Kick-off memo: free-flying space robot for the granite table

The space robotics laboratory wants to rehearse satellite servicing on the ground. It needs a free-flying robot: a self-contained vehicle that floats on an air film over a level granite table, moves by cold-gas jets and catches floating objects with two arms. We will build three a year. This is mid-priced research equipment, so cost matters, but not at the expense of measurement.

Targets:
- Catch an object of up to 10 kg that floats on its own air bearing. It has two upward ports 200 mm apart, 12.2 mm in bore and 20 mm deep. Their rims lie 60 mm above the table, and nothing stands higher.
- Reach those ports up to 450 mm ahead of the body's rim. Stop an object drifting at 0.1 m/s within 1 s. Measure the level force at both contacts.
- Withstand 5 kg hung on either arm's tip.
- With the object held, reach 0.1 m/s from rest within 5 s.
- Run 30 minutes with no lead or hose attached, two jets open a tenth of the time.
- At most 85 kg and 1.2 m high. Pass a 900 mm doorway with the arms pointing ahead.
- Carry five 6U VME cards (233.35 x 160 mm) and three 115 mm positioning antennas. Show infrared lamps to the ceiling cameras, and watch the ports from above during a catch.
- One stop action cuts thrust and arm power and sets the vehicle down. Only a deliberate reset restarts it.

The filling station gives dry air at 207 bar, and overfilling must be safe. Bench supply and charger are 24 V. Use is indoors at room temperature.

We have a general machine shop with printing and welding. Local suppliers cast, mould, cut, bend, grind, coat and assemble electronics.

**Design reasoning**

**What a catch costs in newtons**

Each arm handles half the object, 5 kg. Stopping 0.1 m/s in 1 s takes 0.1 m/s², so 0.5 N at each tip. The moving arm adds at most about 1 kg there, which makes 0.6 N. These forces are so small that friction and backlash matter more than strength. Strength comes from the 5 kg hung on a tip: 49 N on the full reach.

**One plate of air**

The vehicle weighs 67.5 kg, or 662 N. A 500 mm plate with two shoulder notches has about 0.188 m² of underside, so the film needs only 3.5 kPa. Separate feet would need more pressure and a frame above them; the plate is bearing and foundation in one. It is 20 mm aluminium with 14 mm pockets under the tanks, milled from stress-relieved stock and finished flat to 0.02 mm.

Three 0.6 mm restrictors feed it at 2 bar. They sit at 150 mm radius, two in front and one behind, so their centre lies 150 x (2 x 0.707 - 1) / 3 = 21 mm ahead of the axis. That suits arms that pull the centre of mass forward. Six steel trim weights, about 7.6 kg at 0.22 m behind the axis, pull it back by 25 mm. They are dead mass, and I accept them for a level film. I estimate a gap of 0.05 to 0.1 mm.

**Stack upward, not outward**

With tanks and computer on one level, the plate would be about 395 + 176 = 571 mm long and just as flat. I stack instead: tanks at the bottom, then a 27 mm jet bay, batteries with analogue cards, and the computer. Turned posts join five 5 mm aluminium decks. A welded frame would need machining after welding.

**Three tanks and eight jets**

Three bought 4.4 litre spheres, 210 mm across, sit in a ring. One sphere of the same volume would be about 303 mm across and lift everything above by 93 mm.

From 207 bar down to about 10, 13.2 litres give roughly 3 kg of air. Each restrictor passes about 0.2 g/s and each open jet about 2.2 g/s. Floating plus two jets for a tenth of the time uses 0.6 + 0.44 = 1.04 g/s, which lasts 48 minutes.

Jets sit in pairs at four corners, with two facing each way. Their 1.4 mm throats give about 1 N each with two open; with four open I expect about 0.8 N, because all jets share one supply hose. Two jets move vehicle and object at 2 / 77.5 = 0.026 m/s², so 0.1 m/s takes 3.9 s. An opposed pair yaws with 1 x (0.122 + 0.150) = 0.27 N m. The side-pushing jets have unequal levers, so the controller must cancel a small yaw.

**The elbow motor stays on the body**

Both joints turn about vertical axes, so weight gives no torque and no brake is needed. Geared motors would hide a 0.6 N contact in friction, so I use direct-drive torque motors.

An elbow motor at the elbow would load the shoulder motor with the whole reach: 0.6 N x 0.593 m = 0.36 N m, plus the effort of swinging that motor's own mass. I mount it above the shoulder instead. A 1.2 mm wire rope runs over equal pulleys to the forearm, and the shoulder motor then feels only the upper link's 305 mm.

- Elbow: 0.6 x 0.297 = 0.18 N m needed, 0.3 rated.
- Shoulder: about 0.2 N m needed, 0.6 rated.
- Rope: 0.5 N m peak on a 20 mm radius pulls 25 N.

The price is coupling. The elbow motor swings 60 degrees each way against the body, so the joints cannot both use their full range at once. Rubber sleeves on two pillars stop the upper link and a lever on the elbow motor, and two sleeved pins limit the elbow to 20 to 140 degrees.

At 20 degrees of bend the reach is 593 mm. With ports 200 mm apart, the tips get 522 mm ahead of the rim.

**Arms stiff enough to lean on**

Links are 38 x 1.5 mm aluminium tube, with bonded and screwed plugs. The hung 5 kg gives 49 x 0.593 = 29 N m at the shoulder, and the arm's weight adds about 7.

- Tube at the cable slot: about 27 MPa from the load.
- Shoulder shaft, 14.96 mm with a 1 mm flat: 36 N m gives at most about 125 MPa.
- Its bearings, 57 mm apart: about 630 N each.
- Upper M4 screw at the hub: about 1.1 kN, against nearly 4 kN at yield.

Each shoulder bolts through a back plate to two bars between the lower decks. Its upper angle sensor stays 9 mm under the battery deck.

**Entering a 12.2 mm port**

A jaw would need something to grasp; a pin uses the port as it is. A 12 x 25 mm air cylinder drives a 12 mm tip from 72 mm above the table to 47. It clears the rim by 12 mm and enters by 13. At 2 bar it pushes 113 mm² x 0.2 MPa = 23 N before friction, so a missed port gets a nudge; 7 bar would give 79 N. Lifting uses 7 bar.

The tip turns on a small ball bearing and passes no twist to the object. Above it, a 5 mm square aluminium neck carries strain gauges for both level directions.

**Seeing and being seen**

A camera looks down from a tripod of 6 mm tempered steel rods, 498 mm ahead of the axis. The farthest port lies about 16 degrees off its axis. A single mast would bend like a cantilever; three legs mostly pull and push. Antennas stand on short stalks, and infrared lamps sit on the top deck and both grippers.

At the last moment a gripper right above its port hides it from the boom. So each gripper has a 5.5 mm tube camera of its own, bonded upright beside the plunger, 14.5 mm from the tip's axis and 47 mm above the rim. The raised tip's edge, 6 mm from the axis and 32 below the lens, lets it see 47 x 8.5 / 32 = 12.5 mm inward, to 2 mm from the port's middle. With the pin down, the yoke's edge cuts that to 47 x 7.5 / 33 = 10.7 mm, or 3.8 from the middle. With the tip centred, the rim's near side, at 6.1, stays in sight throughout. But a port more than 6.1 - 2 = 4 mm off toward the tip's far side is hidden behind the raised tip, and the gripper hides it from the boom too. So each gripper must come in with its port on the camera's side, where the lens sees 47 x tan 30 = 27 mm outward. Inside the gripper's body the camera adds nothing to the arm's outline; its lead leaves through the cap and runs through the links to the vision card.

**Power and leads**

Four 6 V, 14 Ah blocks make +12 and -12 V. The backplane peaks at 14 A, and the converters' 104 W add 4.3 A before losses; even that held for 30 minutes takes 9.2 Ah. Motor amplifiers, valve drivers and sensor circuits sit on Eurocards, with fans under the amplifiers' heat sinks.

Hoses and leads cross each shoulder through a clip in a free arch, then run inside the tubes.

A stop button, the thermal switches, the computer's heartbeat and the battery monitor all drop one self-holding relay. Arms and jets go dead, the float valve shuts, and only the reset button re-arms them.

**Three a year means no moulds**

Moulds and castings never pay. Decks and strips are laser-cut, with threads added on a drill jig. Folded covers and trays are 5052 sheet. Bearing plates are milled with spigot recess and bearing seat in one setting. Posts, housings and shafts are turned. The high-pressure block is milled stainless steel.

**Putting it together, and getting back in**

Plate, lower posts and tanks come first, then the tank deck with its gas parts and a leak test. Battery deck, cages and top deck follow. Each arm is built on the bench and bolted on by four M6 screws. Batteries slide out sideways after one plug and one thumb screw, cards pull out forward once their cover or retainer is off, and fuses are reached through the top deck.

**Check against the brief**

- Floating level: not shown; the film's gap and tilt with both arms out must be worked out, then measured.
- Reach 450 mm: met, 522.
- Stop 10 kg within 1 s: met for drift toward or away from the robot, with 1.0 N available per tip against 0.6. For sideways drift with the ports 450 mm ahead of the rim, the same force stops the object in time, but the robot comes to rest later: 1 N at 0.70 m turns the body with 0.7 N m, and four jets hold only 2 x 0.8 x 0.272 = 0.44. The other 0.26 turns a body of about 67.5 x 0.25² / 2 = 2.1 kg m² by 0.26 / (2 x 2.1) = 0.06 rad in that second, under 4 degrees. The arms must keep the object still until the jets have stopped the body, after at least 1.6 s; to be tested.
- Level force at both contacts: provided; calibration to be tested.
- 5 kg on a tip: stresses are low where worked out. But with the elbow bent square, the load twists the upper link with 49 x 0.297 = 15 N m, held by two M4 screws per plug; that joint must be calculated before release; proof load to be tested.
- 0.1 m/s within 5 s: 3.9 s calculated straight ahead. Sideways, the held object also makes the robot yaw, and cancelling that costs thrust: with four jets open, 2 x 0.8 / 77.5 = 0.021 m/s² takes 4.8 s. That is too close on an estimate, so the supply hose's pressure drop must be worked out and the hose widened if need be; to be tested.
- 30 minutes: 48 calculated; to be tested.
- 85 kg: met at 67.5; my upper estimate is 75.
- 1.2 m: met, about 1.06 over the camera lead.
- 900 mm doorway: met, about 620 over the antennas.
- Five VME cards, three antennas, lamps: met.
- View of the ports: at the last moment, met by calculation for a tip within 4 mm of its port's middle, since each gripper's own camera sees the near side of the rim; its picture is to be tested. Missed for a port farther off on the tip's far side, which neither camera sees, so the gripper must come in from the other side. Before that the boom camera watches, but a gripper between it and the port can hide the port before the gripper's camera finds it; this handover, the boom camera's lens coverage and the boom's shake are to be tested.
- Stop and reset: the power card is still a bare board in the model; its relays and latch must be designed first; to be tested.
- 207 bar: tanks are rated for it, and a 260 bar disc guards against overfilling. The tank certificate must cover that pressure, and the station's hose must fit the fill nipple, which is keyed for 200 bar hoses; both to be confirmed.
- 24 V supply: the nominal voltage fits, but the +12 and -12 V rails also need a middle tap, and 20 nickel-cadmium cells need about 29 V to charge fully; to be confirmed by the laboratory.
- Three a year: met, without moulds or dies.
- Cost: not costed; parts and shop hours need prices before release.

Weak spots: the joints have only their bearings' shields against dirt, thrust drops when four jets fire, and the film depends on trim.

design.py (build123d, millimetres) builds the pieces and their assembly, and ends with product, the parts list, where each made piece names the folder of its shop programs. Its other words: bodies: what moves as one, the first standing still; joins: how the copies of a body hold; joints: a tree, each at 0 in the pose drawn; couples: gears, screws, belts and cables; cables: drawn only; order: each copy with the way it comes from, and how far; show: about six seconds of the product at work; yearly: how many are made in a year; spec: the ratings, loads, sizes and flows of such a product; drives: what moves each axis; tools: tool points with their payload. Part 1 of 5:

FILE: design.py
"""An air-bearing vehicle with cold-gas jets, two planar arms and a camera boom.
+x is forward, between the arms; +y is the robot's left; the granite table is z = 0."""

import math
from contextlib import contextmanager

from build123d import *


# ---------------------------------------------------------------- threads (ISO 261, ISO 273)
PITCH = {2.5: 0.45, 3: 0.5, 4: 0.7, 5: 0.8, 6: 1, 8: 1.25, 10: 1, 16: 1.5}  # M10 x 1 on gas ports, M16 x 1.5 on the cylinder's nose
CLEAR = {2.5: 2.9, 3: 3.4, 4: 4.5, 5: 5.5, 6: 6.6}
SUNK_HEAD = 2.24  # ISO 10642 head, in diameters
LEAD_IN = 0.5

# ---------------------------------------------------------------- decks and posts
BODY_D = 500
PLATE_T = 20
DECK_T = 5
Z_BASE, Z_TANK, Z_BATTERY, Z_COMPUTER, Z_TOP = PLATE_T + DECK_T, 258, 290, 435, 619  # top faces of the decks
TANK_BAY = Z_TANK - DECK_T - Z_BASE
JET_BAY = Z_BATTERY - DECK_T - Z_TANK
BATTERY_BAY = Z_COMPUTER - DECK_T - Z_BATTERY
COMPUTER_BAY = Z_TOP - DECK_T - Z_COMPUTER
NOTCH_R, NOTCH_W, NOTCH_CORNER = 209, 110, 10  # room for a shoulder
LOW_POST_D, LOW_POST_R = 12, 236
STUD_POSTS = (22.5, -22.5, 62, -62)  # a jet bay post stands on each of these
PLAIN_POSTS = (93, -93, 130, -130, 180)
PANEL_POSTS = (-62, -93)
REAR_JET_POSTS = (117, -117, 152, -152)  # their screws lie clear of the trim weights
HIGH_POST_D, HIGH_POST_R, HIGH_POSTS = 15, 240, (45, 135, -135, -45)
PLATE_SCREW_R, PLATE_SCREWS = 170, (30, 90, 150, 210, 270, 330)
FEED_R, FEEDS = 150, (45, 180, 315)  # the front feeds lie behind the shoulders and carry the arms
FEED_HEADINGS, FEED_DROP = (192, 0, 147), (110, 60)  # each elbow is swivelled toward its hose; the hoses come down between two tanks
RECESS_D, RECESS_DEPTH = 80, 0.2
POCKET_D, POCKET_DEPTH = 160, 14  # under the tanks
BUMPER_ANGLES, BUMPER_Z, BUMPER = (-87, 87, 180), 13, (16, 22, 6)
GUARD_W, GUARD_Z, GUARD_H, GUARD_T, GUARD_CUT = 146, 84, 152, 2, 14
GUARD_SCREW_Z = (104, 212)
WINDOWS = {  # place and size of the openings that lighten the decks
    "tank": (((200, 0), (50, 130)), ((-88, 0), (100, 84)), ((0, -185), (110, 76))),
    "battery": (((-85, 80), (90, 70)), ((-85, -80), (90, 70)), ((124, 0), (122, 72)), ((-168, 0), (52, 200)), ((-8, 0), (76, 76))),
    "computer": (((-178, 0), (56, 190)), ((0, 185), (100, 70)), ((0, -185), (100, 70))),
    "top": (((-70, 130), (100, 80)), ((-105, -45), (76, 76)), ((-75, 52), (130, 46))),
}
TOP_FRONT, TOP_BAY_X, TOP_BAY_W = 184, 60, 260  # the top deck is open in front
FUSE_BAY_X, FUSE_BAY_W = 5, 52  # and over the fuses

# ---------------------------------------------------------------- gas
TANK_D, TANK_WALL, TANK_R, TANKS = 210, 3, 123, (0, 120, 240)
SEAT_D, SEAT_HOLE, SEAT_BORE, SEAT_H = 90, 70, 40, 17
TANK_NECK_AF, PAD_T, PAD_GAP = 24, 3, 2  # the neck is keyed in the deck; a sponge pad, squeezed by a third, presses the tank into its seats
GAS_X, GAS_BLOCK, GAS_PORT_Y, GAS_SCREW_Y, GAS_WAY_Z = -165, (30, 100, 36), 26, 44, -20
GAS_LAND, GAS_THREAD = (18, 70), 8.5  # the land brings the block's ports up through the deck
BANJO_D, BANJO_H, BANJO_Z, BANJO_REACH, BANJO_STOP = 18, 19, 10, 27, 12  # body; the tube's height, its nut's end and its stop
PIPE_D, PIPE_WALL, PIPE_BEND, PIPE_END, PIPE_RAMP, PIPE_RISE = 6.35, 0.9, 13, 26, 28, 12  # 1/4 inch tube, 23 straight at each end
SHUT_OFF_L, FILTER_L, REGULATOR_D, REGULATOR_Z = 40, 36, 44, 28
STAY_W, STAY_T, STAY_SCREW_Y, STAY_SCREW_Z = 46, 5, 15, -10  # ties the regulator to the gas block
MINI_REGULATOR, MINI_PORT_Z, MINI_REGULATOR_X, MINI_REGULATOR_Y = (30, 28, 50), (13, 37), (24, 66), 201  # grippers' and float's, set from the robot's left
HUB_AF, HUB_H, HUB_PORT_Z, HUB_SCREW_R = 41, 17, 9, 16  # low-pressure manifold
JET_BLOCK, JET_H, JET_SCREW = 28, 20, 8.5
JET_FRONT, JET_REAR = 122, 150
VALVE_D, VALVE_L = 16, 34
NOZZLE_AF, NOZZLE_L, THROAT = 10, 14, 1.4  # 1 N with 7 bar at the regulator
SEAL_T = 1  # copper rings under nozzles and restrictors, DIN 7603
RESTRICTOR_AF, RESTRICTOR_H, ORIFICE = 12, 9, 0.6
GRIP_VALVE_R, GRIP_VALVE = 118, (50, 16, 20)
TANK_DECK_WAYS, WAY_D = ((22, -58), (6, 112)), 40  # for hoses and valve leads

# ---------------------------------------------------------------- shoulder: x outward from its axis
SHOULDER_R, SHOULDER_ANGLE = 262, 45
SHOULDER_SWING = 60
FRAME_W, FRAME_FRONT, FRAME_BACK, FRAME_CORNER = 104, 50, -52, 4
BOX_Z, BOX_T, BOX_SCREW_Y, BOX_SCREW_Z = 5, 1.5, 33, 53
GROMMET_X, GROMMET_HOLE = -20, 7  # the sensor's lead, on either side
END_Z, END_T = 44, 16
LOWER_Z, LOWER_T = 101, 14
UPPER_Z, UPPER_T = 200, 12
CROWN_Z, CROWN_T, CROWN_W = 244, 14, 84
BACK_T, REBATE, BACK_SCREWS = 12, 2, (-20, 0, 20)
BACK_X = FRAME_BACK + REBATE - BACK_T
MOUNT_Y, MOUNT_BAR, MOUNT_SCREW_Z, MOUNT_DOWEL_Z, DOWEL_D = 36, (12, 16), (121, 193), 157, 4
WINDOW_Z, WINDOW = 188, (34, 16)  # for the key to the pulley's set screw
SPIGOT_H = 2
# Housing, its spigots, half the tie screws' square; the motor's outside, bore and length; the angle of its lead, inboard, and of its shaft's key.
# In the middle of a motor's travel its key is in line with its lead
BIG_MOTOR = dict(housing=96, spigot=91, tie=40, d=85, bore=51, length=26, lead=90, key=90)
SMALL_MOTOR = dict(housing=84, spigot=78, tie=33, d=73, bore=43, length=22, lead=80, key=180)
MOTOR_SWING = 60  # each way, against the body
AIR_GAP, ROTOR_BORE, ROTOR_SHORT = 0.7, 20, 4
ROTOR_KEY, KEY_SUNK = (3, 10), 1.8  # DIN 6885 A
LUG_D, LUG_DROP, HOUSING_LIP, CLOCK_PIN, CLOCK_SUNK = 8, 4, 5.5, (3, 8), 4.5  # the lead's lug clocks the stator, and a dowel the housing
B6902, B6901, B684 = (15, 28, 7), (12, 24, 6), (4, 9, 4)  # bore, outside, width
PRESSED_6901, JOURNAL_6902 = 23.99, 15.01  # seat M7, journal k5; the 6902s' outer rings slide in H7, and a wave washer holds each pair down on its lip
BOND = 0.03  # play for retaining compound
BEARING_LIP, LIP_HOLE, WAVE_H = 3, 23, 1.4
SHAFT_SHOULDER, SHAFT_FLANGE, STUB_D, HUB_SEAT_D, FLAT_DEPTH = 18.5, 24, 8, 14.96, 1
RVDT_D, RVDT_H, RVDT_FLANGE, RVDT_SCREW_R, CLEAT = 36, 18, (42, 2), 23, (9, 4)  # servo mount: the case turns under two cleats to null it
CLEAT_STEP = 1.9  # lower than the flange, so that the lip bears first
PILLAR_D, PILLAR_X, PILLAR_Y = 10, -7.9, 46.5
BUFFER_BORE, BUFFER_D, BUFFER_Z, BUFFER_H = 9.75, 22, 135, 42  # one sleeve stops both the link and the elbow motor's lever
CLIP_X, CLIP_H, CLIP_BORE, CLIP_W = 34, 23, 10, 8  # holds hoses and leads over the shoulder

# ---------------------------------------------------------------- links
ARM_Z = 145
UPPER_LINK, FORE_LINK = 305, 297
TUBE_D, TUBE_WALL, TUBE_L = 38, 1.5, 212
BOND_LINE = 0.12  # the plugs are set in epoxy
TUBE_SCREWS, TUBE_ROWS, TUBE_SLOT_X, TUBE_SLOT = (7, 23), (90, 210, 330), 56, (40, 16)
PLUG_FLANGE, PLUG_L, PLUG_FLOOR, PLUG_BORE, PLUG_SCREW, PILOT_D = 3, 32, 5, 27, 9, 8
HUB_Z, HUB_TOP, HUB_D, HUB_FACE, HUB_SHAFT_TOP, HUB_SET_Z = 120, 168, 44, 25, 158, (131, 145)
ROPE_D, ROPE_R, ROPE_Z = 1.2, 20, 180
PULLEY_D, PULLEY_T, PULLEY_H, PULLEY_HUB, PULLEY_Z = 48, 8, 16, 24, 176
ELBOW_BEND = (20, 140)
ANCHOR_ANGLE = sum(ELBOW_BEND) / 2  # the rope is clamped where it never leaves the pulley
LEVER_T, LEVER_DISC, LEVER_L, LEVER_SCREW_R = 5, 44, 47, 16  # under the elbow motor's pulley
BLOCK_Z, BLOCK_H, BLOCK_W, BLOCK_NECK, ELBOW_FACE, CAP_T, CAP_SCREW = 123, 41, 44, 24, 62, 3, 15
CLEVIS_Z, CLEVIS_W, CLEVIS_JAW, CLEVIS_WEB, CLEVIS_ROOT = 112, 26, (122, 168), 44, 5
FORK_PLAY, FORK_LEAD = 0.1, 1.5  # the pin's nut draws the jaws up
ELBOW_DISC_D, ELBOW_DISC_T, PIN_HEAD, PIN_SINK, PIN_TOP = 44, 11, 18, 5, 204
SPACER_D, COLLAR_NECK, COLLAR_FLANGE, COLLAR_HOLE = 15.5, 14, 1, 14.5  # each collar is captive by its flange
STOP_PIN, STOP_DEPTH, STOP_R, STOP_SLEEVE = (6, 20), 10, 34, (5.85, 16, 9)  # under the elbow block
TOE_R, TOE_H = 41, 13  # the block's toe carries the open stop
POSE = {"right": (-1, -17, 90), "left": (1, 48, 108)}  # side, heading of the upper link, bend of the elbow

# ---------------------------------------------------------------- gripper
GRIP_D, GRIP_Z, GRIP_H, GRIP_FLAT, GRIP_BORE = 40, 112, 68, 17, 17
BUSH = (10, 19, 29)
GRIP_CAP_D, GRIP_CAP_T, GRIP_NECK_D, GRIP_CAP_H = 46, 6, 24, 16
NOSE_D, NOSE_T, NOSE_SCREW_R, GUIDE_R = 44, 5, 14, 13.5
ROD_D, ROD_R, ROD_ANGLES, ROD_L, MARKER_T = 6, 16, (0, 115, -115), 98, 3
CYLINDER_D, CYLINDER_L, CYLINDER_BORE, CYLINDER_PORTS, STROKE = 20, 70, 12, (6, 64), 25  # ISO 6432
NOSE_M, NOSE_L, ROD_OUT, ROD_THREAD, THIN_NUT_H = 16, 17, 22, 16, 3
PLUNGER_Z, YOKE_T = 103, 4
PLUNGER_L = GRIP_Z + GRIP_H + GRIP_CAP_H - ROD_OUT - THIN_NUT_H - PLUNGER_Z
BEAM_COLLAR, BEAM_NECK, BEAM_SQUARE, BEAM_L = 3, 12, 5, 21
TIP_D, TIP_H = 12, 10  # enters the target's 12.2 port
GAUGE_BOX, GAUGE_BOX_Z, GAUGE_BOX_GAP, GAUGE_SCREW_Y, GAUGE_SCREW_Z = (18, 22, 43), 80, 6, 5, 118  # the gauges' connector, under the forearm
EYE_D, EYE_L, EYE_R, EYE_ANGLES, EYE_WAY = 5.5, 25, 14.5, (132, -132), 3.2  # port camera, beside the plunger; its lead leaves upward

# ---------------------------------------------------------------- batteries
BATTERY_ANGLES = (67.5, 112.5, -67.5, -112.5)
BATTERY_R, BATTERY = 166, (56, 132, 128)  # inner face; depth, width, height
BEVEL_H, BEVEL_IN, TERMINAL_Y, TERMINAL_D = 44, 22, 44, 30
TRAY_T, TRAY_H, TRAY_SCREW_Y, LATCH_R = 1.5, 18, (-40, 25), 183  # the screws' heads key the battery's grooves, so it goes in one way round only
PLUG_STAND_R, PLUG_STAND, STAND_T, PACK_PLUG_Z = 212, (20, 28, 92), 3, (30, 74)
PACK_PLUG, PACK_PLUG_FLOOR = (14, 30, 12), 3
PACK_LEAD_D, PACK_LEAD_HOLE = 4.5, 7
WEIGHT_FACE, WEIGHT_W, WEIGHT_T, WEIGHT_SCREW, WEIGHTS = -200, 200, 20, (-220, 50), 6
GYRO_X, GYRO = -90, (44, 44, 26)

# ---------------------------------------------------------------- analogue cage: Eurocards to IEC 60297, DIN 41612 plugs
CARD_L, CARD_W, CARD_T, CARD_PITCH = 160, 100, 1.6, 20.32
SLOTS = ("Power card", "Amplifier card", "Amplifier card", "Valve card", "Sensor card", "Sensor card", "Sensor card", "Valve card", "Amplifier card", "Amplifier card")
DIN_L, DIN_Z = 94, CARD_T + 3  # DIN 41612 type B; the middle of its contacts over the card's underside
DIN_HOLE_D, PLUG_HOLE, SOCKET_HOLE_Y = 2.85, (2.76, 44.45), 45  # the connectors' fixing holes
SUPPLY_Y, SUPPLY_PEG, SUPPLY_PEG_D = 30, (3, 8), 3  # the battery's plug on the backplane, and its two pegs
SINK_X, SINK_Y, SINK, SINK_BASE, FIN_PITCH, FIN_T = 30, -6, (100, 52, 15), 4, 7, 2  # 2 K/W in the fans' draught, for 15 W
CAGE_FANS = ((130, -71), (130, 71))  # each blows up through two heat sinks
TAB_UP, TAB_T, LEG_OUT = 13.5, 2.3, 4  # TO-220: its hole and legs from the sink's edge; tab with pad and bush
CAGE_FRONT, CARD_GAP, CAGE_W, CAGE_SPACER = 210, 12, 224, 14
CAGE_L = CARD_L + CARD_GAP
CAGE_BACK = CAGE_FRONT - CAGE_L
RACK_T, GROOVE_W, GROOVE_DEPTH, RACK_BAR = 10, 2.2, 2.5, 24
RACK_Z = Z_BATTERY + CAGE_SPACER
CAGE_H = 2 * (RACK_T - GROOVE_DEPTH) + CARD_W + 0.5
RACK_SCREW_Y, RACK_FOOT_X, RACK_SIDE_X = 101.6, (18, 154), (8, 164)
CHEEK_T, RETAINER_H = 3, 15
DSUB_X = 155
DSUBS = {25: (47, 44), 9: (25, 90)}  # pins: screw spacing (IEC 60807), height over the cage's foot
DSUB_SHELL, DSUB_CUT = (10.7, 5.7), (11.4, 4.5)  # rear shell and its cut-out: width, and how much shorter than the screw spacing

# ---------------------------------------------------------------- computer cage: 6U VME cards, lying
VME_W, VME_PANEL_W, VME_SCREW_Y, VME_CARDS = 233.35, 262, 128, 5
VME_FRONT, VME_H, VME_HALF, VME_GUIDE_T = 205, 131, 132, 18
VME_L, VME_SETBACK = 175.6, 2.5  # from the panels' seat to the backplane and to the board, IEC 60297-3
VME_BACK = VME_FRONT - VME_L
VME_FIRST = VME_H - (VME_CARDS - 0.5) * CARD_PITCH  # middle of the lowest panel
VME_BOARD_DROP, VME_STRIP_H, VME_TIE_X = 6, 28, (20, 156)
SIDE_T, SIDE_X = 3, (-140, 132)
SIDE_GUIDE_X, SIDE_SCREW_Z = 69, (12, 77, 115)
SIDE_CONVERTER_X, SIDE_REAR_X = 16, -97
SERVICE_PLUGS = ((-118, 108), (88, 24))
CORNER_X, CORNER_SCREW_X = (184, 211), 193
REAR_T, REAR_FLANGE, FAN_Y, STOP_Y, REAR_Z = 3, 52, -45, 45, 75
FAN_S, FAN_T, FAN_PITCH, FAN_BORE, FAN_HUB, GUARD_WIRE = 50, 10, 40, 47.2, 25, 1.6
VENT_X, VENT_H, VENTS, SIDE_FAN_Z = 158, 9, (44, 44, 28, 44, 28), (53.5, 104.5)  # two fans on the left blow across the cards
STRIP_SOCKETS = (-68, 0, 68)
COVER_W, COVER_Z, COVER_H, COVER_T, COVER_STANDOFF, COVER_SCREW_Y = 178, 37, 77, 2, 8, 80
LID_T = 4
LID_VENT_X, LID_VENT = 105, (100, 160)
Z_LID = Z_COMPUTER + VME_H + LID_T
RECEIVER_X, RECEIVER = -75, (146, 190, 38)
FUSE_BLOCK_AT, FUSE_BLOCK, FUSE_PITCH = (42, -104), (62, 22, 22), 14
LID_WAY_X, LID_WAY = 12, (22, 170)
COMPUTER_DECK_WAY, BATTERY_DECK_WAYS = (-45, 0), ((-8, 72), (-8, -72))

# ---------------------------------------------------------------- switch panel, boom, top deck
PANEL_X, PANEL_TILT, PANEL_L, PANEL_W, PANEL_T, HOOD_T = 226, 14, 146, 132, 3, 2
PANEL_SIDE, PANEL_H, PANEL_TONGUE, PANEL_SCREWS = 26, 42, 66, (28, 66, 104)
TONGUE_SCREWS = [(x, y) for x in (172, 200) for y in (-45, 45)]
TOGGLES = (-45, -15, 15, 45)  # computer, arms, jets, float
RESET_AT = (96, -45)  # arms the drives after a stop
BOOM_D, BOOM_BEND, BOOM_THREAD = 6, 18, 22
BOOM_SIDE_FOOT, BOOM_MID_FOOT, BOOM_EAR = (208, 142), (46, 0), 22  # two legs on the cage's corners, the third back on the top deck
BOOM_SIDE_HEAD, BOOM_MID_HEAD = (456, 11), (442, 0)
BOOM_LOW_LEG, BOOM_HIGH_LEG, BOOM_TAIL, BOOM_TOP = 33, 33, 14, 916
CAMERA_LEAD_D, TIES_AT, TIE_W, TIE_T = 7, (0.5, 0.6), 2.5, 1  # two ties hold the camera's lead to the left rod, at these shares of its slope
HEAD_Z, HEAD_T, HEAD_W, HEAD_BACK, HEAD_H = 900, 3, 40, 432, 52
CAMERA_X, CAMERA_Z, CAMERA, CAMERA_SCREW_Z = 498, 890, (44, 32, 110), (926, 944)
LENS_D, LENS_L, RING_D, RING_T, RING_H = 32, 58, 78, 5, 16
STALK_D, STALK_H, STALK_R = 16, 68, 222
ANTENNAS = ((66, 60), (156, 165), (246, 195))  # where the stalk stands, and which way its plate is swung
GROUND_D, GROUND_T, GROUND_OFFSET, RADOME_D, RADOME_H, RADOME_SCREW_R = 170, 4, 40, 115, 22, 45
WHIP_R, WHIP_ANGLE, WHIP_L = 72, -32, 134
RADIO_AT, RADIO, AERIAL_Y, AERIAL_Z, AERIAL_L = (-105, -45), (140, 95, 62), (-32, 37), 42, 150
DUCT_X, DUCT_Y, DUCT, DUCT_T, DUCT_SCREW_X = -4, -165, (308, 28, 24), 1.5, 120
DUCT_SLOTS, DUCT_SLOT, DUCT_SLOT_Z = range(-144, 20, 20), (12, 7), 14
TOP_DECK_WAY = (15, 105)
TOP_MARKERS, LED_HOLE = ((-205, -20), (30, -45), (30, 45)), 5.1  # for the ceiling cameras

UP = (Align.CENTER, Align.CENTER, Align.MIN)
DOWN = (Align.CENTER, Align.CENTER, Align.MAX)
X, Y, Z = Vector(1, 0, 0), Vector(0, 1, 0), Vector(0, 0, 1)


# ================================================================ features
def polar(r, angle, z=0):
    return Vector(r * math.cos(math.radians(angle)), r * math.sin(math.radians(angle)), z)


def facing(way, *points):
    """Places at the points, with z out of the face that looks this way."""
    return [Plane(origin=p, x_dir=X if abs(way.Z) > 0.9 else Z.cross(way), z_dir=way).location for p in points]


def corners(x, y, z=0):
    return [(i * x, j * y, z) for i in (1, -1) for j in (1, -1)]


def turned(*outline, mode=Mode.ADD):
    """Revolves (radius, z) corners about z."""
    with BuildSketch(Plane.XZ) as section:
        Polygon(*outline, align=None)
    revolve(section.sketch, Axis.Z, mode=mode)


def drill(d, depth, lead=0):
    Cylinder(d / 2, depth, align=DOWN, mode=Mode.SUBTRACT)
    if lead:
        Cone(d / 2, d / 2 + lead, lead, align=DOWN, mode=Mode.SUBTRACT)


def tap(m, depth):
    """A blind thread, drilled three pitches deeper."""
    drill(m, depth)
    drill(round(m - PITCH[m], 2), depth + 3 * PITCH[m])


def countersink(m, depth):
    drill(CLEAR[m], depth, (SUNK_HEAD * m - CLEAR[m]) / 2)


def stud_end(m, z, length, way, pitch=None):
    """Corners of a threaded end that starts at a shoulder at z: relief, thread, chamfer."""
    p = pitch or PITCH[m]
    root = m / 2 - 0.7 * p
    return [(root, z), (root, z + way * 2 * p), (m / 2, z + way * 2 * p), (m / 2, z + way * (length - 0.7 * p)), (root, z + way * length)]


def bent(path, width, t, plane=Plane.XZ):
    """A strip bent along the corners of its middle line, with inside radii of one thickness."""
    with BuildSketch(plane) as section:
        with BuildLine():
            FilletPolyline(*path, radius=1.5 * t)
            offset(amount=t / 2, kind=Kind.INTERSECTION)
        make_face()
        for tip, before in ((path[0], path[1]), (path[-1], path[-2])):  # square ends
            way = Vector(tip) - Vector(before)
            with Locations(Location(tip, math.degrees(math.atan2(way.Y, way.X)))):
                Rectangle(t, 1.2 * t, align=(Align.MIN, Align.CENTER), mode=Mode.SUBTRACT)
    extrude(section.sketch, amount=width / 2, both=True)


# ================================================================ decks and posts
SHOULDERS = [Pos(polar(SHOULDER_R, a)) * Rot(0, 0, a) for a in (-SHOULDER_ANGLE, SHOULDER_ANGLE)]
MOUNTS = [s * Pos(BACK_X - MOUNT_BAR[0] / 2, y) for s in SHOULDERS for y in (-MOUNT_Y, MOUNT_Y)]
JETS = [Pos(i * r, j * r) * Rot(0, 0, 90 * k) for k, (i, j, r) in enumerate(((1, 1, JET_FRONT), (-1, 1, JET_REAR), (-1, -1, JET_REAR), (1, -1, JET_FRONT)))]
JET_SCREWS = ((JET_SCREW, -JET_SCREW), (-JET_SCREW, JET_SCREW))
GRIP_VALVES = [Rot(0, 0, a) * Pos(GRIP_VALVE_R, 0) for a in (-SHOULDER_ANGLE, SHOULDER_ANGLE)]
GRIP_VALVE_SCREWS = ((-15, 0), (15, 0))
HUB_SCREWS = (polar(HUB_SCREW_R, 60), polar(HUB_SCREW_R, 240))
MINI_REGULATORS = [Pos(x, MINI_REGULATOR_Y) * Rot(0, 0, 90) for x in MINI_REGULATOR_X]
MINI_REGULATOR_SCREWS = ((0, 9), (0, -9))
FAN_SCREWS = corners(FAN_PITCH / 2, FAN_PITCH / 2)
TRAYS = [Rot(0, 0, a) * Pos(BATTERY_R, 0) for a in BATTERY_ANGLES]
TRAY_SCREWS = [(BATTERY[0] / 2, y) for y in TRAY_SCREW_Y]
PLUG_STANDS = [Rot(0, 0, a) * Pos(PLUG_STAND_R, 0) for a in (-90, 90)]
PLUG_STAND_SCREWS = ((12, 0), (22, 0))
RACK_FEET = [(CAGE_BACK + x, y) for x in RACK_FOOT_X for y in (-RACK_SCREW_Y, RACK_SCREW_Y)]
VME_TIES = [(VME_BACK + x, side * (VME_HALF - VME_GUIDE_T / 2)) for x in VME_TIE_X for side in (-1, 1)]
WEIGHT_SCREWS = [(WEIGHT_SCREW[0], j * WEIGHT_SCREW[1]) for j in (-1, 1)]
EAR = 12  # mounting ears of the bought boxes


def ears(size, count=4):
    """Screw holes in the ears of a box."""
    return corners(size[0] / 2 - 20, size[1] / 2 + EAR / 2) if count == 4 else [(0, j * (size[1] + EAR) / 2, 0) for j in (1, -1)]


def each(places, points):
    return [place * Pos(*p) for place in places for p in points]


def ring_of(r, angles, z=0):
    return [polar(r, a, z) for a in angles]


def disc(t, notched=False):
    """A deck, from z = 0 down."""
    with BuildSketch() as outline:
        Circle(BODY_D / 2)
        if notched:
            with Locations(*[Rot(0, 0, a) * Pos(NOTCH_R + 50, 0) for a in (-SHOULDER_ANGLE, SHOULDER_ANGLE)]):
                RectangleRounded(100, NOTCH_W, NOTCH_CORNER, mode=Mode.SUBTRACT)
    extrude(outline.sketch, amount=-t)


def lighten(deck):
    with BuildSketch() as openings:
        for at, size in WINDOWS[deck]:
            with Locations(at):
                RectangleRounded(*size, 15)
    extrude(openings.sketch, amount=-DECK_T, mode=Mode.SUBTRACT)


def make_bearing_plate():
    with BuildPart() as plate:
        disc(PLATE_T, notched=True)
        with Locations(*ring_of(TANK_R, TANKS)):
            drill(POCKET_D, POCKET_DEPTH)
        with Locations(*ring_of(PLATE_SCREW_R, PLATE_SCREWS)):
            tap(6, 13)
        with Locations(*ring_of(FEED_R, FEEDS)):
            tap(8, 10)
            drill(2, PLATE_T)
        with Locations(*facing(-Z, *ring_of(FEED_R, FEEDS, -PLATE_T))):
            drill(RECESS_D, RECESS_DEPTH)  # shallow, against air hammer
        for a in BUMPER_ANGLES:
            with Locations(*facing(polar(1, a), polar(BODY_D / 2, a, BUMPER_Z - PLATE_T))):
                tap(4, 10)
    return plate.part


def make_base_deck():
    with BuildPart() as deck:
        disc(DECK_T, notched=True)
        with Locations(*ring_of(TANK_R, TANKS)):
            drill(SEAT_HOLE, DECK_T)
        with Locations(*ring_of(FEED_R, FEEDS)):
            drill(22, DECK_T)
        with Locations(*ring_of(PLATE_SCREW_R, PLATE_SCREWS)):
            drill(CLEAR[6], DECK_T)
        with Locations(*facing(-Z, *[p - Z * DECK_T for p in ring_of(LOW_POST_R, STUD_POSTS + PLAIN_POSTS) + [m.position for m in MOUNTS]])):
            countersink(5, DECK_T)
    return deck.part


def make_tank_deck():
    with BuildPart() as deck:
        disc(DECK_T, notched=True)
        lighten("tank")
        with BuildSketch():
            with Locations(*ring_of(TANK_R, TANKS)):
                RegularPolygon(TANK_NECK_AF / 2 + 0.2, 6, major_radius=False)
            with Locations((GAS_X, 0)):
                SlotOverall(GAS_LAND[1] + 0.6, GAS_LAND[0] + 0.6, rotation=90)
        extrude(amount=-DECK_T, mode=Mode.SUBTRACT)
        drill(19, DECK_T)
        with Locations(*each(MINI_REGULATORS, MINI_REGULATOR_SCREWS)):
            drill(CLEAR[4], DECK_T)
        with Locations(*TANK_DECK_WAYS):
            drill(WAY_D, DECK_T)
        with Locations(*ring_of(LOW_POST_R, STUD_POSTS + REAR_JET_POSTS)):
            drill(CLEAR[5], DECK_T)
        with Locations(*ring_of(LOW_POST_R, PLAIN_POSTS), *MOUNTS, (GAS_X, GAS_SCREW_Y), (GAS_X, -GAS_SCREW_Y)):
            countersink(5, DECK_T)
        with Locations(*each(JETS, JET_SCREWS), *each(GRIP_VALVES, GRIP_VALVE_SCREWS), *HUB_SCREWS):
            drill(3, DECK_T)  # M3
    return deck.part


def make_battery_deck():
    with BuildPart() as deck:
        disc(DECK_T)
        lighten("battery")
        with Locations(*BATTERY_DECK_WAYS):
            drill(WAY_D, DECK_T)
        with Locations(*CAGE_FANS):
            drill(FAN_BORE, DECK_T)
        with Locations(*ring_of(LOW_POST_R, STUD_POSTS + REAR_JET_POSTS)):
            countersink(5, DECK_T)
        with Locations(*facing(-Z, *ring_of(HIGH_POST_R, HIGH_POSTS, -DECK_T))):
            countersink(6, DECK_T)
        with Locations(*each(TRAYS, TRAY_SCREWS), *each(PLUG_STANDS, PLUG_STAND_SCREWS)):
            drill(3, DECK_T)  # M3
        with Locations(*RACK_FEET, *each([Pos(GYRO_X, 0)], ears(GYRO, 2)), *each([Pos(*p) for p in CAGE_FANS], FAN_SCREWS)):
            drill(4, DECK_T)  # M4
        with Locations(*WEIGHT_SCREWS):
            drill(6, DECK_T)  # M6
    return deck.part


def make_computer_deck():
    with BuildPart() as deck:
        disc(DECK_T)
        lighten("computer")
        with BuildSketch():
            with Locations((VME_BACK + VME_L / 2, 0)):
                RectangleRounded(VME_L - 40, 2 * VME_HALF - 50, 15)  # air for the cards
            with Locations(COMPUTER_DECK_WAY):
                RectangleRounded(140, 2 * VME_HALF - 70, 15)  # cables
        extrude(amount=-DECK_T, mode=Mode.SUBTRACT)
        with Locations(*ring_of(HIGH_POST_R, HIGH_POSTS)):
            drill(CLEAR[6], DECK_T)
        with Locations(*ring_of(LATCH_R, BATTERY_ANGLES)):
            drill(5, DECK_T)  # M5
        with Locations(*WEIGHT_SCREWS):
            drill(12, DECK_T)  # the trim weights' screws come out through these
        with Locations(*facing(-Z, *[(x, y, -DECK_T) for x, y in VME_TIES])):
            countersink(4, DECK_T)
    return deck.part


def make_top_deck():
    with BuildPart() as deck:
        disc(DECK_T)
        lighten("top")
        with BuildSketch():
            with Locations((TOP_FRONT + 50, 0)):
                Rectangle(100, BODY_D)
            with Locations((TOP_BAY_X + 100, 0)):
                RectangleRounded(200, TOP_BAY_W, 30)
            with Locations((FUSE_BAY_X + 100, FUSE_BLOCK_AT[1])):
                RectangleRounded(200, FUSE_BAY_W, 10)
            with Locations(TOP_DECK_WAY):
                Circle(WAY_D / 2)
        extrude(amount=-DECK_T, mode=Mode.SUBTRACT)
        with Locations(*ring_of(HIGH_POST_R, HIGH_POSTS), BOOM_MID_FOOT):
            drill(CLEAR[6], DECK_T)
        with Locations(*TOP_MARKERS):
            drill(LED_HOLE, DECK_T)
        with Locations(*ring_of(STALK_R, [a for a, _ in ANTENNAS])):
            drill(CLEAR[4], DECK_T)
        with Locations(*each([Pos(*RADIO_AT)], ears(RADIO)), (DUCT_X - DUCT_SCREW_X, DUCT_Y), (DUCT_X + DUCT_SCREW_X, DUCT_Y)):
            drill(4, DECK_T)  # M4
    return deck.part


def post(d, length, m, depth):
    """A round post, tapped at both ends."""
    Cylinder(d / 2, length, align=UP)
    chamfer(edges().filter_by(GeomType.CIRCLE), LEAD_IN)
    with Locations(*facing(Z, (0, 0, length)), *facing(-Z, (0, 0, 0))):
        tap(m, depth) if depth else drill(m, length)


def make_tank_post():
    with BuildPart() as piece:
        post(LOW_POST_D, TANK_BAY, 5, 12)
    return piece.part


def make_guard_post():
    with BuildPart() as piece:
        post(LOW_POST_D, TANK_BAY, 5, 12)
        with Locations(*facing(X, *[(LOW_POST_D / 2, 0, z - Z_BASE) for z in GUARD_SCREW_Z])):
            drill(4, LOW_POST_D)  # M4
    return piece.part


def make_jet_post():
    with BuildPart() as piece:
        post(LOW_POST_D, JET_BAY, 5, None)
    return piece.part


def make_battery_post():
    with BuildPart() as piece:
        post(HIGH_POST_D, BATTERY_BAY, 6, 18)
    return piece.part


def make_computer_post():
    with BuildPart() as piece:
        post(HIGH_POST_D, COMPUTER_BAY, 6, 18)
    return piece.part


def make_stalk():
    with BuildPart() as piece:
        post(STALK_D, STALK_H, 4, 12)
    return piece.part


def make_bumper():
    with BuildPart() as bumper:
        Box(*BUMPER, align=UP)
        fillet(bumper.edges().filter_by(Axis.Z), 2)
        with Locations((0, 0, BUMPER[2])):
            countersink(4, BUMPER[2])
    return bumper.part


GUARD_SPAN = LOW_POST_R * math.sin(math.radians((PANEL_POSTS[0] - PANEL_POSTS[1]) / 2))
GUARD_HOLES = [(j * GUARD_SPAN, z - GUARD_Z) for j in (1, -1) for z in GUARD_SCREW_Z]


def make_tank_guard():
    with BuildPart() as guard:
        with BuildSketch() as outline:
            Rectangle(GUARD_W, GUARD_H, align=(Align.CENTER, Align.MIN))
            chamfer(outline.vertices().group_by(Axis.Y)[-1], GUARD_CUT)
            fillet(outline.vertices(), 3)
            with Locations(*GUARD_HOLES):
                Circle(CLEAR[4] / 2, mode=Mode.SUBTRACT)
        extrude(amount=GUARD_T)
    return guard.part


def make_trim_weight():  # keeps the centre of mass within 30 mm of the axis with both arms out
    with BuildPart() as weight:
        with BuildSketch() as outline:
            Circle(BODY_D / 2 - 2)
            with Locations((WEIGHT_FACE, 0)):
                Rectangle(BODY_D, WEIGHT_W, align=(Align.MAX, Align.CENTER), mode=Mode.INTERSECT)
            fillet(outline.vertices().filter_by(lambda v: abs(v.Y) > 1), 8)
        extrude(amount=WEIGHT_T)
        with Locations(*[(x, y, WEIGHT_T) for x, y in WEIGHT_SCREWS]):
            drill(CLEAR[6], WEIGHT_T)
    return weight.part


# ================================================================ gas system
def tank_cup(*foot):
    """A seat for a tank, from the corners of its foot; the deck's face lies at z = 0."""
    turned(*foot, (SEAT_D / 2, SEAT_H), (SEAT_BORE / 2, SEAT_H))
    with Locations((0, 0, TANK_BAY / 2)):
        Sphere(TANK_D / 2, mode=Mode.SUBTRACT)


def make_tank_seat():
    spigot = SEAT_HOLE / 2 - 0.2
    with BuildPart() as seat:
        tank_cup((SEAT_BORE / 2, -DECK_T), (spigot - 1, -DECK_T), (spigot, 1 - DECK_T), (spigot, 0), (SEAT_D / 2, 0))
    return seat.part


def make_upper_tank_seat():
    with BuildPart() as seat:
        tank_cup((SEAT_BORE / 2, PAD_GAP), (SEAT_D / 2, PAD_GAP))
    return seat.part


def make_tank_pad():
    with BuildPart() as pad:
        Cylinder(SEAT_D / 2, PAD_T, align=DOWN)
        drill(SEAT_BORE, PAD_T)
    return pad.part


def make_gas_block():
    """High pressure: three tanks from above, fill valve and burst disc at the ends, gauge behind, outlet below."""
    w, long, h = GAS_BLOCK
    with BuildPart() as block:
        Box(w, long, h, align=DOWN)
        with BuildSketch():
            SlotOverall(*GAS_LAND[::-1], rotation=90)
        extrude(amount=DECK_T)
        with Locations(*facing(Y, (0, long / 2, GAS_WAY_Z))):
            drill(7, long)
        with Locations(*[(0, y, DECK_T) for y in (-GAS_PORT_Y, 0, GAS_PORT_Y)]):
            tap(10, GAS_THREAD)
            drill(4.5, DECK_T - GAS_WAY_Z - 2)
        with Locations((0, GAS_SCREW_Y), (0, -GAS_SCREW_Y)):
            tap(5, 8)
        with Locations(*facing(Y, (0, long / 2, GAS_WAY_Z)), *facing(-Y, (0, -long / 2, GAS_WAY_Z))):
            tap(10, GAS_THREAD)
        with Locations(*facing(-X, (-w / 2, GAS_PORT_Y, GAS_WAY_Z))):
            tap(10, GAS_THREAD)
            drill(10 - PITCH[10], w / 2)
        with Locations(*facing(X, *[(w / 2, j * STAY_SCREW_Y, STAY_SCREW_Z) for j in (1, -1)])):
            tap(5, 8.5)
        with Locations(*facing(-Z, (0, 0, -h))):
            tap(10, GAS_THREAD)
            drill(4.5, h + GAS_WAY_Z - 2)
    return block.part


STAY_DROP = GAS_BLOCK[2] + SHUT_OFF_L + FILTER_L + REGULATOR_Z  # from the block's top to the regulator's axis
STAY_SCREWS = [(j * STAY_SCREW_Y, y) for y in (STAY_SCREW_Z, -STAY_DROP) for j in (1, -1)]


def make_regulator_stay():
    """y up, from the gas block's top. It takes the forces on both knobs off the threaded pressure joints."""
    with BuildPart() as stay:
        with BuildSketch():
            with Locations((0, -1)):
                RectangleRounded(STAY_W, STAY_DROP + 14, 4, align=(Align.CENTER, Align.MAX))
            with Locations(*STAY_SCREWS[:2]):
                Circle(CLEAR[5] / 2, mode=Mode.SUBTRACT)
            with Locations(*STAY_SCREWS[2:]):
                SlotCenterToCenter(3, CLEAR[5], rotation=90, mode=Mode.SUBTRACT)
            with Locations((0, -STAY_DROP)):
                Circle(7, mode=Mode.SUBTRACT)  # the regulator's outlet
        extrude(amount=STAY_T)
    return stay.part


def pipe_corners(span):
    """(up, along) from the stop in one fitting to the stop in the other; the hump gives way to the tank, and lets a hose under."""
    long = span - 2 * BANJO_STOP
    crown = PIPE_END + PIPE_RAMP
    top = [(PIPE_RISE, crown), (PIPE_RISE, long - crown)] if long > 2 * crown else [(PIPE_RISE, long / 2)]
    return (0, 0), (0, PIPE_END), *top, (0, long - PIPE_END), (0, long)


def pipe(span):
    with BuildLine(Plane.XZ) as path:
        FilletPolyline(*pipe_corners(span), radius=PIPE_BEND)
    with BuildSketch() as section:
        Circle(PIPE_D / 2)
        Circle(PIPE_D / 2 - PIPE_WALL, mode=Mode.SUBTRACT)
    sweep(section.sketch, path.line)


PIPE_RUNS = [(Vector(GAS_X, y), polar(TANK_R, a)) for y, a in zip((0, GAS_PORT_Y, -GAS_PORT_Y), TANKS)]
PIPE_SPANS = [(b - a).length for a, b in PIPE_RUNS]


def make_long_pipe():
    with BuildPart() as piece:
        pipe(PIPE_SPANS[0])
    return piece.part


def make_short_pipe():
    with BuildPart() as piece:
        pipe(PIPE_SPANS[1])
    return piece.part


HUB_PORTS = [facing(polar(1, a), polar(HUB_AF / 2, a, HUB_PORT_Z))[0] for a in range(30, 390, 60)]


def make_air_manifold():
    """7 bar: in from below, out to four jet blocks, the grippers and the two small regulators."""
    with BuildPart() as manifold:
        with BuildSketch():
            RegularPolygon(HUB_AF / 2, 6, major_radius=False)
        extrude(amount=HUB_H)
        with Locations(*facing(-Z, (0, 0, 0))):
            drill(10, 5)  # M10 x 1
            drill(9, 12)
        with Locations(*HUB_PORTS):
            tap(6, 6)
            drill(3.2, HUB_AF / 2 - 3.5)
        with Locations(*[p + Z * HUB_H for p in HUB_SCREWS]):
            drill(CLEAR[3], HUB_H)
    return manifold.part


JET_PORTS = [facing(way, way * JET_BLOCK / 2 + Z * JET_H / 2)[0] for way in (X, Y, -X)]


def make_jet_block():
    with BuildPart() as block:
        Box(JET_BLOCK, JET_BLOCK, JET_H, align=UP)
        fillet(block.edges().filter_by(Axis.Z), 2)
        with Locations(*JET_PORTS):
            tap(6, 6)
            drill(3.2, JET_BLOCK / 2)
        with Locations(*[(x, y, JET_H) for x, y in JET_SCREWS]):
            drill(CLEAR[3], JET_H)
    return block.part


def make_nozzle():
    with BuildPart() as nozzle:
        with BuildSketch():
            RegularPolygon(NOZZLE_AF / 2, 6, major_radius=False)
        extrude(amount=5)
        turned((0, 0), *stud_end(6, 0, 6, -1), (0, -6))
        turned((0, 5), (4, 5), (2, NOZZLE_L), (0, NOZZLE_L))
        with Locations(*facing(-Z, (0, 0, -6))):
            drill(2.8, 15)
        with Locations((0, 0, NOZZLE_L)):
            drill(THROAT, 6, 0.3)
    return nozzle.part


def make_restrictor():
    with BuildPart() as piece:
        with BuildSketch():
            RegularPolygon(RESTRICTOR_AF / 2, 6, major_radius=False)
        extrude(amount=RESTRICTOR_H)
        turned((0, 0), *stud_end(8, 0, 8, -1), (0, -8))
        with Locations((0, 0, RESTRICTOR_H)):
            tap(5, 5)
            drill(2.8, RESTRICTOR_H + 5)
        with Locations(*facing(-Z, (0, 0, -8))):
            drill(ORIFICE, 4)
    return piece.part


# ================================================================ shoulder
def make_mount_bar():
    thick, wide = MOUNT_BAR
    with BuildPart() as bar:
        Box(thick, wide, TANK_BAY, align=UP)
        with Locations(*facing(Z, (0, 0, TANK_BAY)), *facing(-Z, (0, 0, 0))):
            tap(5, 12)
        with Locations(*facing(X, *[(thick / 2, 0, z - Z_BASE) for z in MOUNT_SCREW_Z])):
            drill(6, thick)  # M6
        with Locations(*facing(X, (thick / 2, 0, MOUNT_DOWEL_Z - Z_BASE))):
            drill(DOWEL_D, thick, 0.3)
    return bar.part


def make_back_plate():
    """Drawn lying on its back: x across, y up from the lower plate's underside."""
    tall = UPPER_Z + UPPER_T - LOWER_Z
    with BuildPart() as plate:
        Box(FRAME_W, tall, BACK_T - REBATE, align=(Align.CENTER, Align.MIN, Align.MIN))
        with Locations((0, LOWER_T)):
            Box(FRAME_W, UPPER_Z - LOWER_Z - LOWER_T, BACK_T, align=(Align.CENTER, Align.MIN, Align.MIN))
        with BuildSketch():
            with Locations((0, WINDOW_Z - LOWER_Z)):
                RectangleRounded(*WINDOW, 6)
            with Locations((-MOUNT_Y, MOUNT_DOWEL_Z - LOWER_Z)):
                SlotOverall(DOWEL_D + 2, DOWEL_D + 0.05)  # the second dowel only clocks
        extrude(amount=BACK_T, mode=Mode.SUBTRACT)
        with Locations(*[(j * MOUNT_Y, z - LOWER_Z, BACK_T) for j in (1, -1) for z in MOUNT_SCREW_Z]):
            drill(CLEAR[6], BACK_T)
        with Locations((MOUNT_Y, MOUNT_DOWEL_Z - LOWER_Z, BACK_T)):
            drill(DOWEL_D + 0.05, BACK_T, 0.3)
        with Locations(*[(x, y, BACK_T) for x in BACK_SCREWS for y in (LOWER_T / 2, tall - UPPER_T / 2)]):
            drill(CLEAR[5], BACK_T)
    return plate.part


def bearing_side(place, motor, seat, depth, through):
    """The side of a plate that takes a motor housing's spigot and a 6902 bearing, bored in one setting."""
    with Locations(place):
        drill(motor["spigot"], SPIGOT_H, 0.3)
        drill(LIP_HOLE, through)
    with Locations(place * Pos(0, 0, -SPIGOT_H)):
        drill(seat, depth - SPIGOT_H, LEAD_IN)


def clock_r(motor):
    return (motor["d"] - CLOCK_PIN[0]) / 2


def clock_hole(motor, t):
    """In the floor of a housing's recess, at the back."""
    with Locations((-clock_r(motor), 0, t - SPIGOT_H)):
        drill(CLOCK_PIN[0], CLOCK_SUNK, 0.3)


def frame_plate(t):
    with BuildSketch() as outline:
        with Locations(((FRAME_FRONT + FRAME_BACK) / 2, 0)):
            Rectangle(FRAME_FRONT - FRAME_BACK, FRAME_W)
        fillet(outline.vertices().group_by(Axis.X)[-1], FRAME_CORNER)
    extrude(outline.sketch, amount=t)
    with Locations(*facing(-X, *[(FRAME_BACK, y, t / 2) for y in BACK_SCREWS])):
        tap(5, 11)


SPRUNG_SEAT = BEARING_LIP + B6902[2] + WAVE_H
RVDT_SCREWS = ((RVDT_SCREW_R, 0), (-RVDT_SCREW_R, 0))
PILLARS = ((PILLAR_X, PILLAR_Y), (PILLAR_X, -PILLAR_Y))
END_PLATE = (2 * FRAME_FRONT - 2 * BOX_T, FRAME_W - 2 * BOX_T - 0.4)


def make_end_plate():
    with BuildPart() as plate:
        with BuildSketch():
            RectangleRounded(*END_PLATE, FRAME_CORNER)
        extrude(amount=END_T)
        bearing_side(Pos(0, 0, END_T), BIG_MOTOR, B6902[1], END_T - BEARING_LIP, END_T)
        clock_hole(BIG_MOTOR, END_T)
        with Locations(*corners(BIG_MOTOR["tie"], BIG_MOTOR["tie"], END_T)):
            drill(CLEAR[4], END_T)
        with Locations(*facing(-Z, *RVDT_SCREWS)):
            tap(3, 7)
        for i in (1, -1):
            with Locations(*facing(X * i, *[(i * END_PLATE[0] / 2, j * BOX_SCREW_Y, BOX_SCREW_Z - END_Z) for j in (1, -1)])):
                tap(3, 6)
    return plate.part


def make_lower_plate():
    with BuildPart() as plate:
        frame_plate(LOWER_T)
        bearing_side(Rot(180, 0, 0), BIG_MOTOR, B6902[1], SPRUNG_SEAT, LOWER_T)
        with Locations(*corners(BIG_MOTOR["tie"], BIG_MOTOR["tie"], LOWER_T)):
            drill(4, LOWER_T)  # M4
        with Locations(*[(x, y, LOWER_T) for x, y in PILLARS]):
            tap(5, 9)
    return plate.part


def make_upper_plate():
    with BuildPart() as plate:
        frame_plate(UPPER_T)
        bearing_side(Pos(0, 0, UPPER_T), SMALL_MOTOR, B6902[1], UPPER_T - BEARING_LIP, UPPER_T)
        clock_hole(SMALL_MOTOR, UPPER_T)
        with Locations(*corners(SMALL_MOTOR["tie"], SMALL_MOTOR["tie"], UPPER_T)):
            drill(4, UPPER_T)  # M4
        with Locations(*[(x, y, UPPER_T) for x, y in PILLARS]):
            drill(CLEAR[5], UPPER_T)
    return plate.part


def make_crown_plate():
    with BuildPart() as plate:
        with BuildSketch():
            RectangleRounded(CROWN_W, CROWN_W, 8)
        extrude(amount=CROWN_T)
        bearing_side(Rot(180, 0, 0), SMALL_MOTOR, B6902[1], SPRUNG_SEAT, CROWN_T)
        with Locations(*corners(SMALL_MOTOR["tie"], SMALL_MOTOR["tie"], CROWN_T)):
            drill(CLEAR[4], CROWN_T)
        with Locations(*[(x, y, CROWN_T) for x, y in RVDT_SCREWS]):
            tap(3, 7)
        with Locations((CLIP_X, 0, CROWN_T)):
            tap(4, 7.5)
    return plate.part


BIG_HOUSING_H, SMALL_HOUSING_H = LOWER_Z - END_Z - END_T, CROWN_Z - UPPER_Z - UPPER_T


def lug_z(motor, h):
    """Height of a stator's lead over its housing's foot."""
    return (h + motor["length"]) / 2 - LUG_DROP


def housing(motor, h):
    """The stator is bonded against the step; its lead's lug slides down a notch that is open to the rim."""
    r, spigot, bore = motor["housing"] / 2, motor["spigot"] / 2 - 0.05, motor["d"] / 2 + BOND
    step, low, high, lip = (h - motor["length"]) / 2, -SPIGOT_H + 0.2, h + SPIGOT_H - 0.2, motor["d"] / 2 - HOUSING_LIP
    turned((lip, low), (spigot - 0.3, low), (spigot, low + 0.3), (spigot, 0), (r, 0), (r, h), (spigot, h), (spigot, high - 0.3), (spigot - 0.3, high),
           (bore + LEAD_IN, high), (bore, high - LEAD_IN), (bore, step), (lip, step))
    with BuildSketch(Plane.YZ) as notch:
        SlotCenterPoint((0, high), (0, lug_z(motor, h) - 0.3), LUG_D)
    extrude(notch.sketch, amount=r, mode=Mode.SUBTRACT)
    with Locations(*facing(-Z, *ring_of(clock_r(motor), (180 - motor["lead"], 180 + motor["lead"]), low))):
        drill(CLOCK_PIN[0] + 0.1, 4, 0.3)  # one for the left arm, one for the right


def make_shoulder_housing():
    with BuildPart() as piece:
        housing(BIG_MOTOR, BIG_HOUSING_H)
    return piece.part


def make_elbow_housing():
    with BuildPart() as piece:
        housing(SMALL_MOTOR, SMALL_HOUSING_H)
    return piece.part


def stepped(*steps):
    """A shaft from (z, diameter above it) rows and a last z; every step that a part slides over has a lead-in."""
    outline, before = [(0, steps[0][0])], 0
    for z, d in (*steps[:-1], (steps[-1], 0)):
        c = 0.3 if abs(d - before) > 1 else 0
        if d > before:
            outline += [(before / 2, z), (d / 2 - c, z), (d / 2, z + c)]
        else:
            outline += [(before / 2, z - c), (before / 2 - c, z), (d / 2, z)]
        before = d
    turned(*dict.fromkeys(outline))


def flat(d, z0, z1):
    """For a set screw, on the -x side."""
    with Locations((FLAT_DEPTH - d / 2, 0, z0)):
        Box(d, d, z1 - z0, align=(Align.MAX, Align.CENTER, Align.MIN), mode=Mode.SUBTRACT)


# Undersides of the four 6902 bearings and the two stators
Z_BEARINGS = (END_Z + BEARING_LIP, LOWER_Z + BEARING_LIP, UPPER_Z + BEARING_LIP, CROWN_Z + BEARING_LIP)
Z_BIG_STATOR = END_Z + END_T + (BIG_HOUSING_H - BIG_MOTOR["length"]) / 2
Z_SMALL_STATOR = UPPER_Z + UPPER_T + (SMALL_HOUSING_H - SMALL_MOTOR["length"]) / 2

def rotor_steps(low, high, stator, motor):
    seat = stator + ROTOR_SHORT / 2
    return [(low - 0.5, JOURNAL_6902), (low + B6902[2], SHAFT_SHOULDER), (seat - 3, SHAFT_FLANGE), (seat, ROTOR_BORE - 0.05), (seat + motor["length"] - ROTOR_SHORT, SHAFT_SHOULDER), (high, JOURNAL_6902)]


def key_seat(motor, stator):
    """On the keyway's floor, in the middle of the rotor; y runs along the shaft."""
    return facing(polar(1, motor["key"]), polar(ROTOR_BORE / 2 - KEY_SUNK, motor["key"], stator + motor["length"] / 2))[0]


def keyway(motor, stator):
    with BuildSketch(key_seat(motor, stator)) as outline:
        SlotOverall(ROTOR_KEY[1] + 0.2, ROTOR_KEY[0], rotation=90)
    extrude(outline.sketch, amount=KEY_SUNK, mode=Mode.SUBTRACT)


def make_shoulder_shaft():
    """z as in the robot."""
    with BuildPart() as shaft:
        stepped((END_Z - RVDT_H + 1, STUB_D - 0.04), *rotor_steps(*Z_BEARINGS[:2], Z_BIG_STATOR, BIG_MOTOR), (Z_BEARINGS[1] + B6902[2] + 1, HUB_SEAT_D), HUB_SHAFT_TOP)
        flat(B6902[0], HUB_SET_Z[0] - 6, HUB_SET_Z[1] + 4)
        keyway(BIG_MOTOR, Z_BIG_STATOR)
        with Locations((0, 0, HUB_SHAFT_TOP)):
            tap(5, 9)
    return shaft.part


def make_elbow_motor_shaft():
    """z as in the robot."""
    with BuildPart() as shaft:
        stepped((PULLEY_Z, B6901[0] - 0.03), (PULLEY_Z + PULLEY_H, B6902[0] - 0.1), *rotor_steps(*Z_BEARINGS[2:], Z_SMALL_STATOR, SMALL_MOTOR), (Z_BEARINGS[3] + B6902[2] + 0.5, STUB_D - 0.04), CROWN_Z + CROWN_T + RVDT_H - 1)
        flat(B6901[0], PULLEY_Z + PULLEY_T - 1, PULLEY_Z + PULLEY_H - 1)
        keyway(SMALL_MOTOR, Z_SMALL_STATOR)
    return shaft.part


def male_female(d, length, m, stud):
    turned((0, length), (d / 2 - 0.3, length), (d / 2, length - 0.3), (d / 2, 0), *stud_end(m, 0, stud, -1), (0, -stud))
    with Locations((0, 0, length)):
        tap(m, 2.5 * m)


def make_pillar():
    with BuildPart() as piece:
        male_female(PILLAR_D, UPPER_Z - LOWER_Z - LOWER_T, 5, 7.5)
    return piece.part


def tray(long, wide, t, heights):
    """A sheet with its underside on z = 0 and walls of these heights at +x, +y, -x and -y; the corners stay open."""
    inset = 2 * t + 0.3
    Box(long - 2 * inset, wide - 2 * inset, t, align=UP)
    for k, h in enumerate(heights):
        out, across = (long, wide) if k % 2 == 0 else (wide, long)
        if h:
            bent([(0, t / 2), (out / 2 - t / 2, t / 2), (out / 2 - t / 2, h)], across - 2 * inset, t, Plane.XZ.rotated((0, 0, 90 * k)))


def make_sensor_box():
    with BuildPart() as box:
        tray(2 * FRAME_FRONT, FRAME_W, BOX_T, [END_Z + END_T - BOX_Z] * 4)
        with Locations(*facing(X, *[(FRAME_FRONT, j * BOX_SCREW_Y, BOX_SCREW_Z - BOX_Z) for j in (1, -1)])):
            drill(CLEAR[3], 2 * FRAME_FRONT)
        with Locations(*facing(Y, (GROMMET_X, FRAME_W / 2, END_Z - RVDT_H / 2 - BOX_Z))):
            drill(GROMMET_HOLE, FRAME_W)
    return box.part


# ================================================================ links
def plug_seat(way, at):
    """Pilot hole and two M4 threads for a tube plug."""
    with Locations(*facing(way, at)):
        drill(PILOT_D, 2.5, 0.3)
    with Locations(*facing(way, at + Z * PLUG_SCREW, at - Z * PLUG_SCREW)):
        tap(4, 8.5)


def make_arm_hub():
    h = HUB_TOP - HUB_Z
    with BuildPart() as hub:
        with BuildSketch() as outline:
            Circle(HUB_D / 2)
            Rectangle(HUB_FACE, HUB_D, align=(Align.MIN, Align.CENTER))
            fillet(outline.vertices().group_by(Axis.X)[-1], 3)
        extrude(amount=h)
        with Locations(*facing(-Z, (0, 0, 0))):
            drill(B6902[0], HUB_SHAFT_TOP - HUB_Z, LEAD_IN)
        with Locations((0, 0, h)):
            countersink(5, h)
        with Locations(*facing(-X, *[(-HUB_D / 2, 0, z - HUB_Z) for z in HUB_SET_Z])):
            drill(5, HUB_D / 2)  # M5
        plug_seat(X, Vector(HUB_FACE, 0, ARM_Z - HUB_Z))
    return hub.part


def make_tube_plug():
    r, spigot, pilot = TUBE_D / 2, TUBE_D / 2 - TUBE_WALL - BOND_LINE, PILOT_D / 2 - 0.08
    with BuildPart() as plug:
        turned((0, -2), (pilot - 0.3, -2), (pilot, -1.7), (pilot, 0), (r, 0), (r, PLUG_FLANGE), (spigot, PLUG_FLANGE), (spigot, PLUG_L - 1), (spigot - 1, PLUG_L),
               (PLUG_BORE / 2, PLUG_L), (PLUG_BORE / 2, PLUG_FLOOR), (0, PLUG_FLOOR))
        with Locations((0, PLUG_SCREW, PLUG_FLOOR), (0, -PLUG_SCREW, PLUG_FLOOR)):
            drill(CLEAR[4], PLUG_FLOOR)
        for a in TUBE_ROWS:
            with Locations(*facing(polar(1, a), *[polar(r, a, PLUG_FLANGE + z) for z in TUBE_SCREWS])):
                drill(3, r - PLUG_BORE / 2 + 1)  # M3
    return plug.part


TUBE_SCREW_X = TUBE_SCREWS + tuple(TUBE_L - x for x in TUBE_SCREWS)
TUBE_HOLES = [Rot(a, 0, 0) * facing(Y, (x, TUBE_D / 2, 0))[0] for a in TUBE_ROWS for x in TUBE_SCREW_X]


def make_link_tube():
    with BuildPart() as tube:
        with BuildSketch(Plane.YZ):
            Circle(TUBE_D / 2)
            Circle(TUBE_D / 2 - TUBE_WALL, mode=Mode.SUBTRACT)
        extrude(amount=TUBE_L)
        with Locations(*TUBE_HOLES):
            drill(CLEAR[3], 2 * TUBE_WALL)
        with BuildSketch():
            with Locations((TUBE_SLOT_X, 0), (TUBE_L - TUBE_SLOT_X, 0)):
                SlotOverall(*TUBE_SLOT)  # hoses and leads go in and out
        extrude(amount=TUBE_D, mode=Mode.SUBTRACT)
    return tube.part
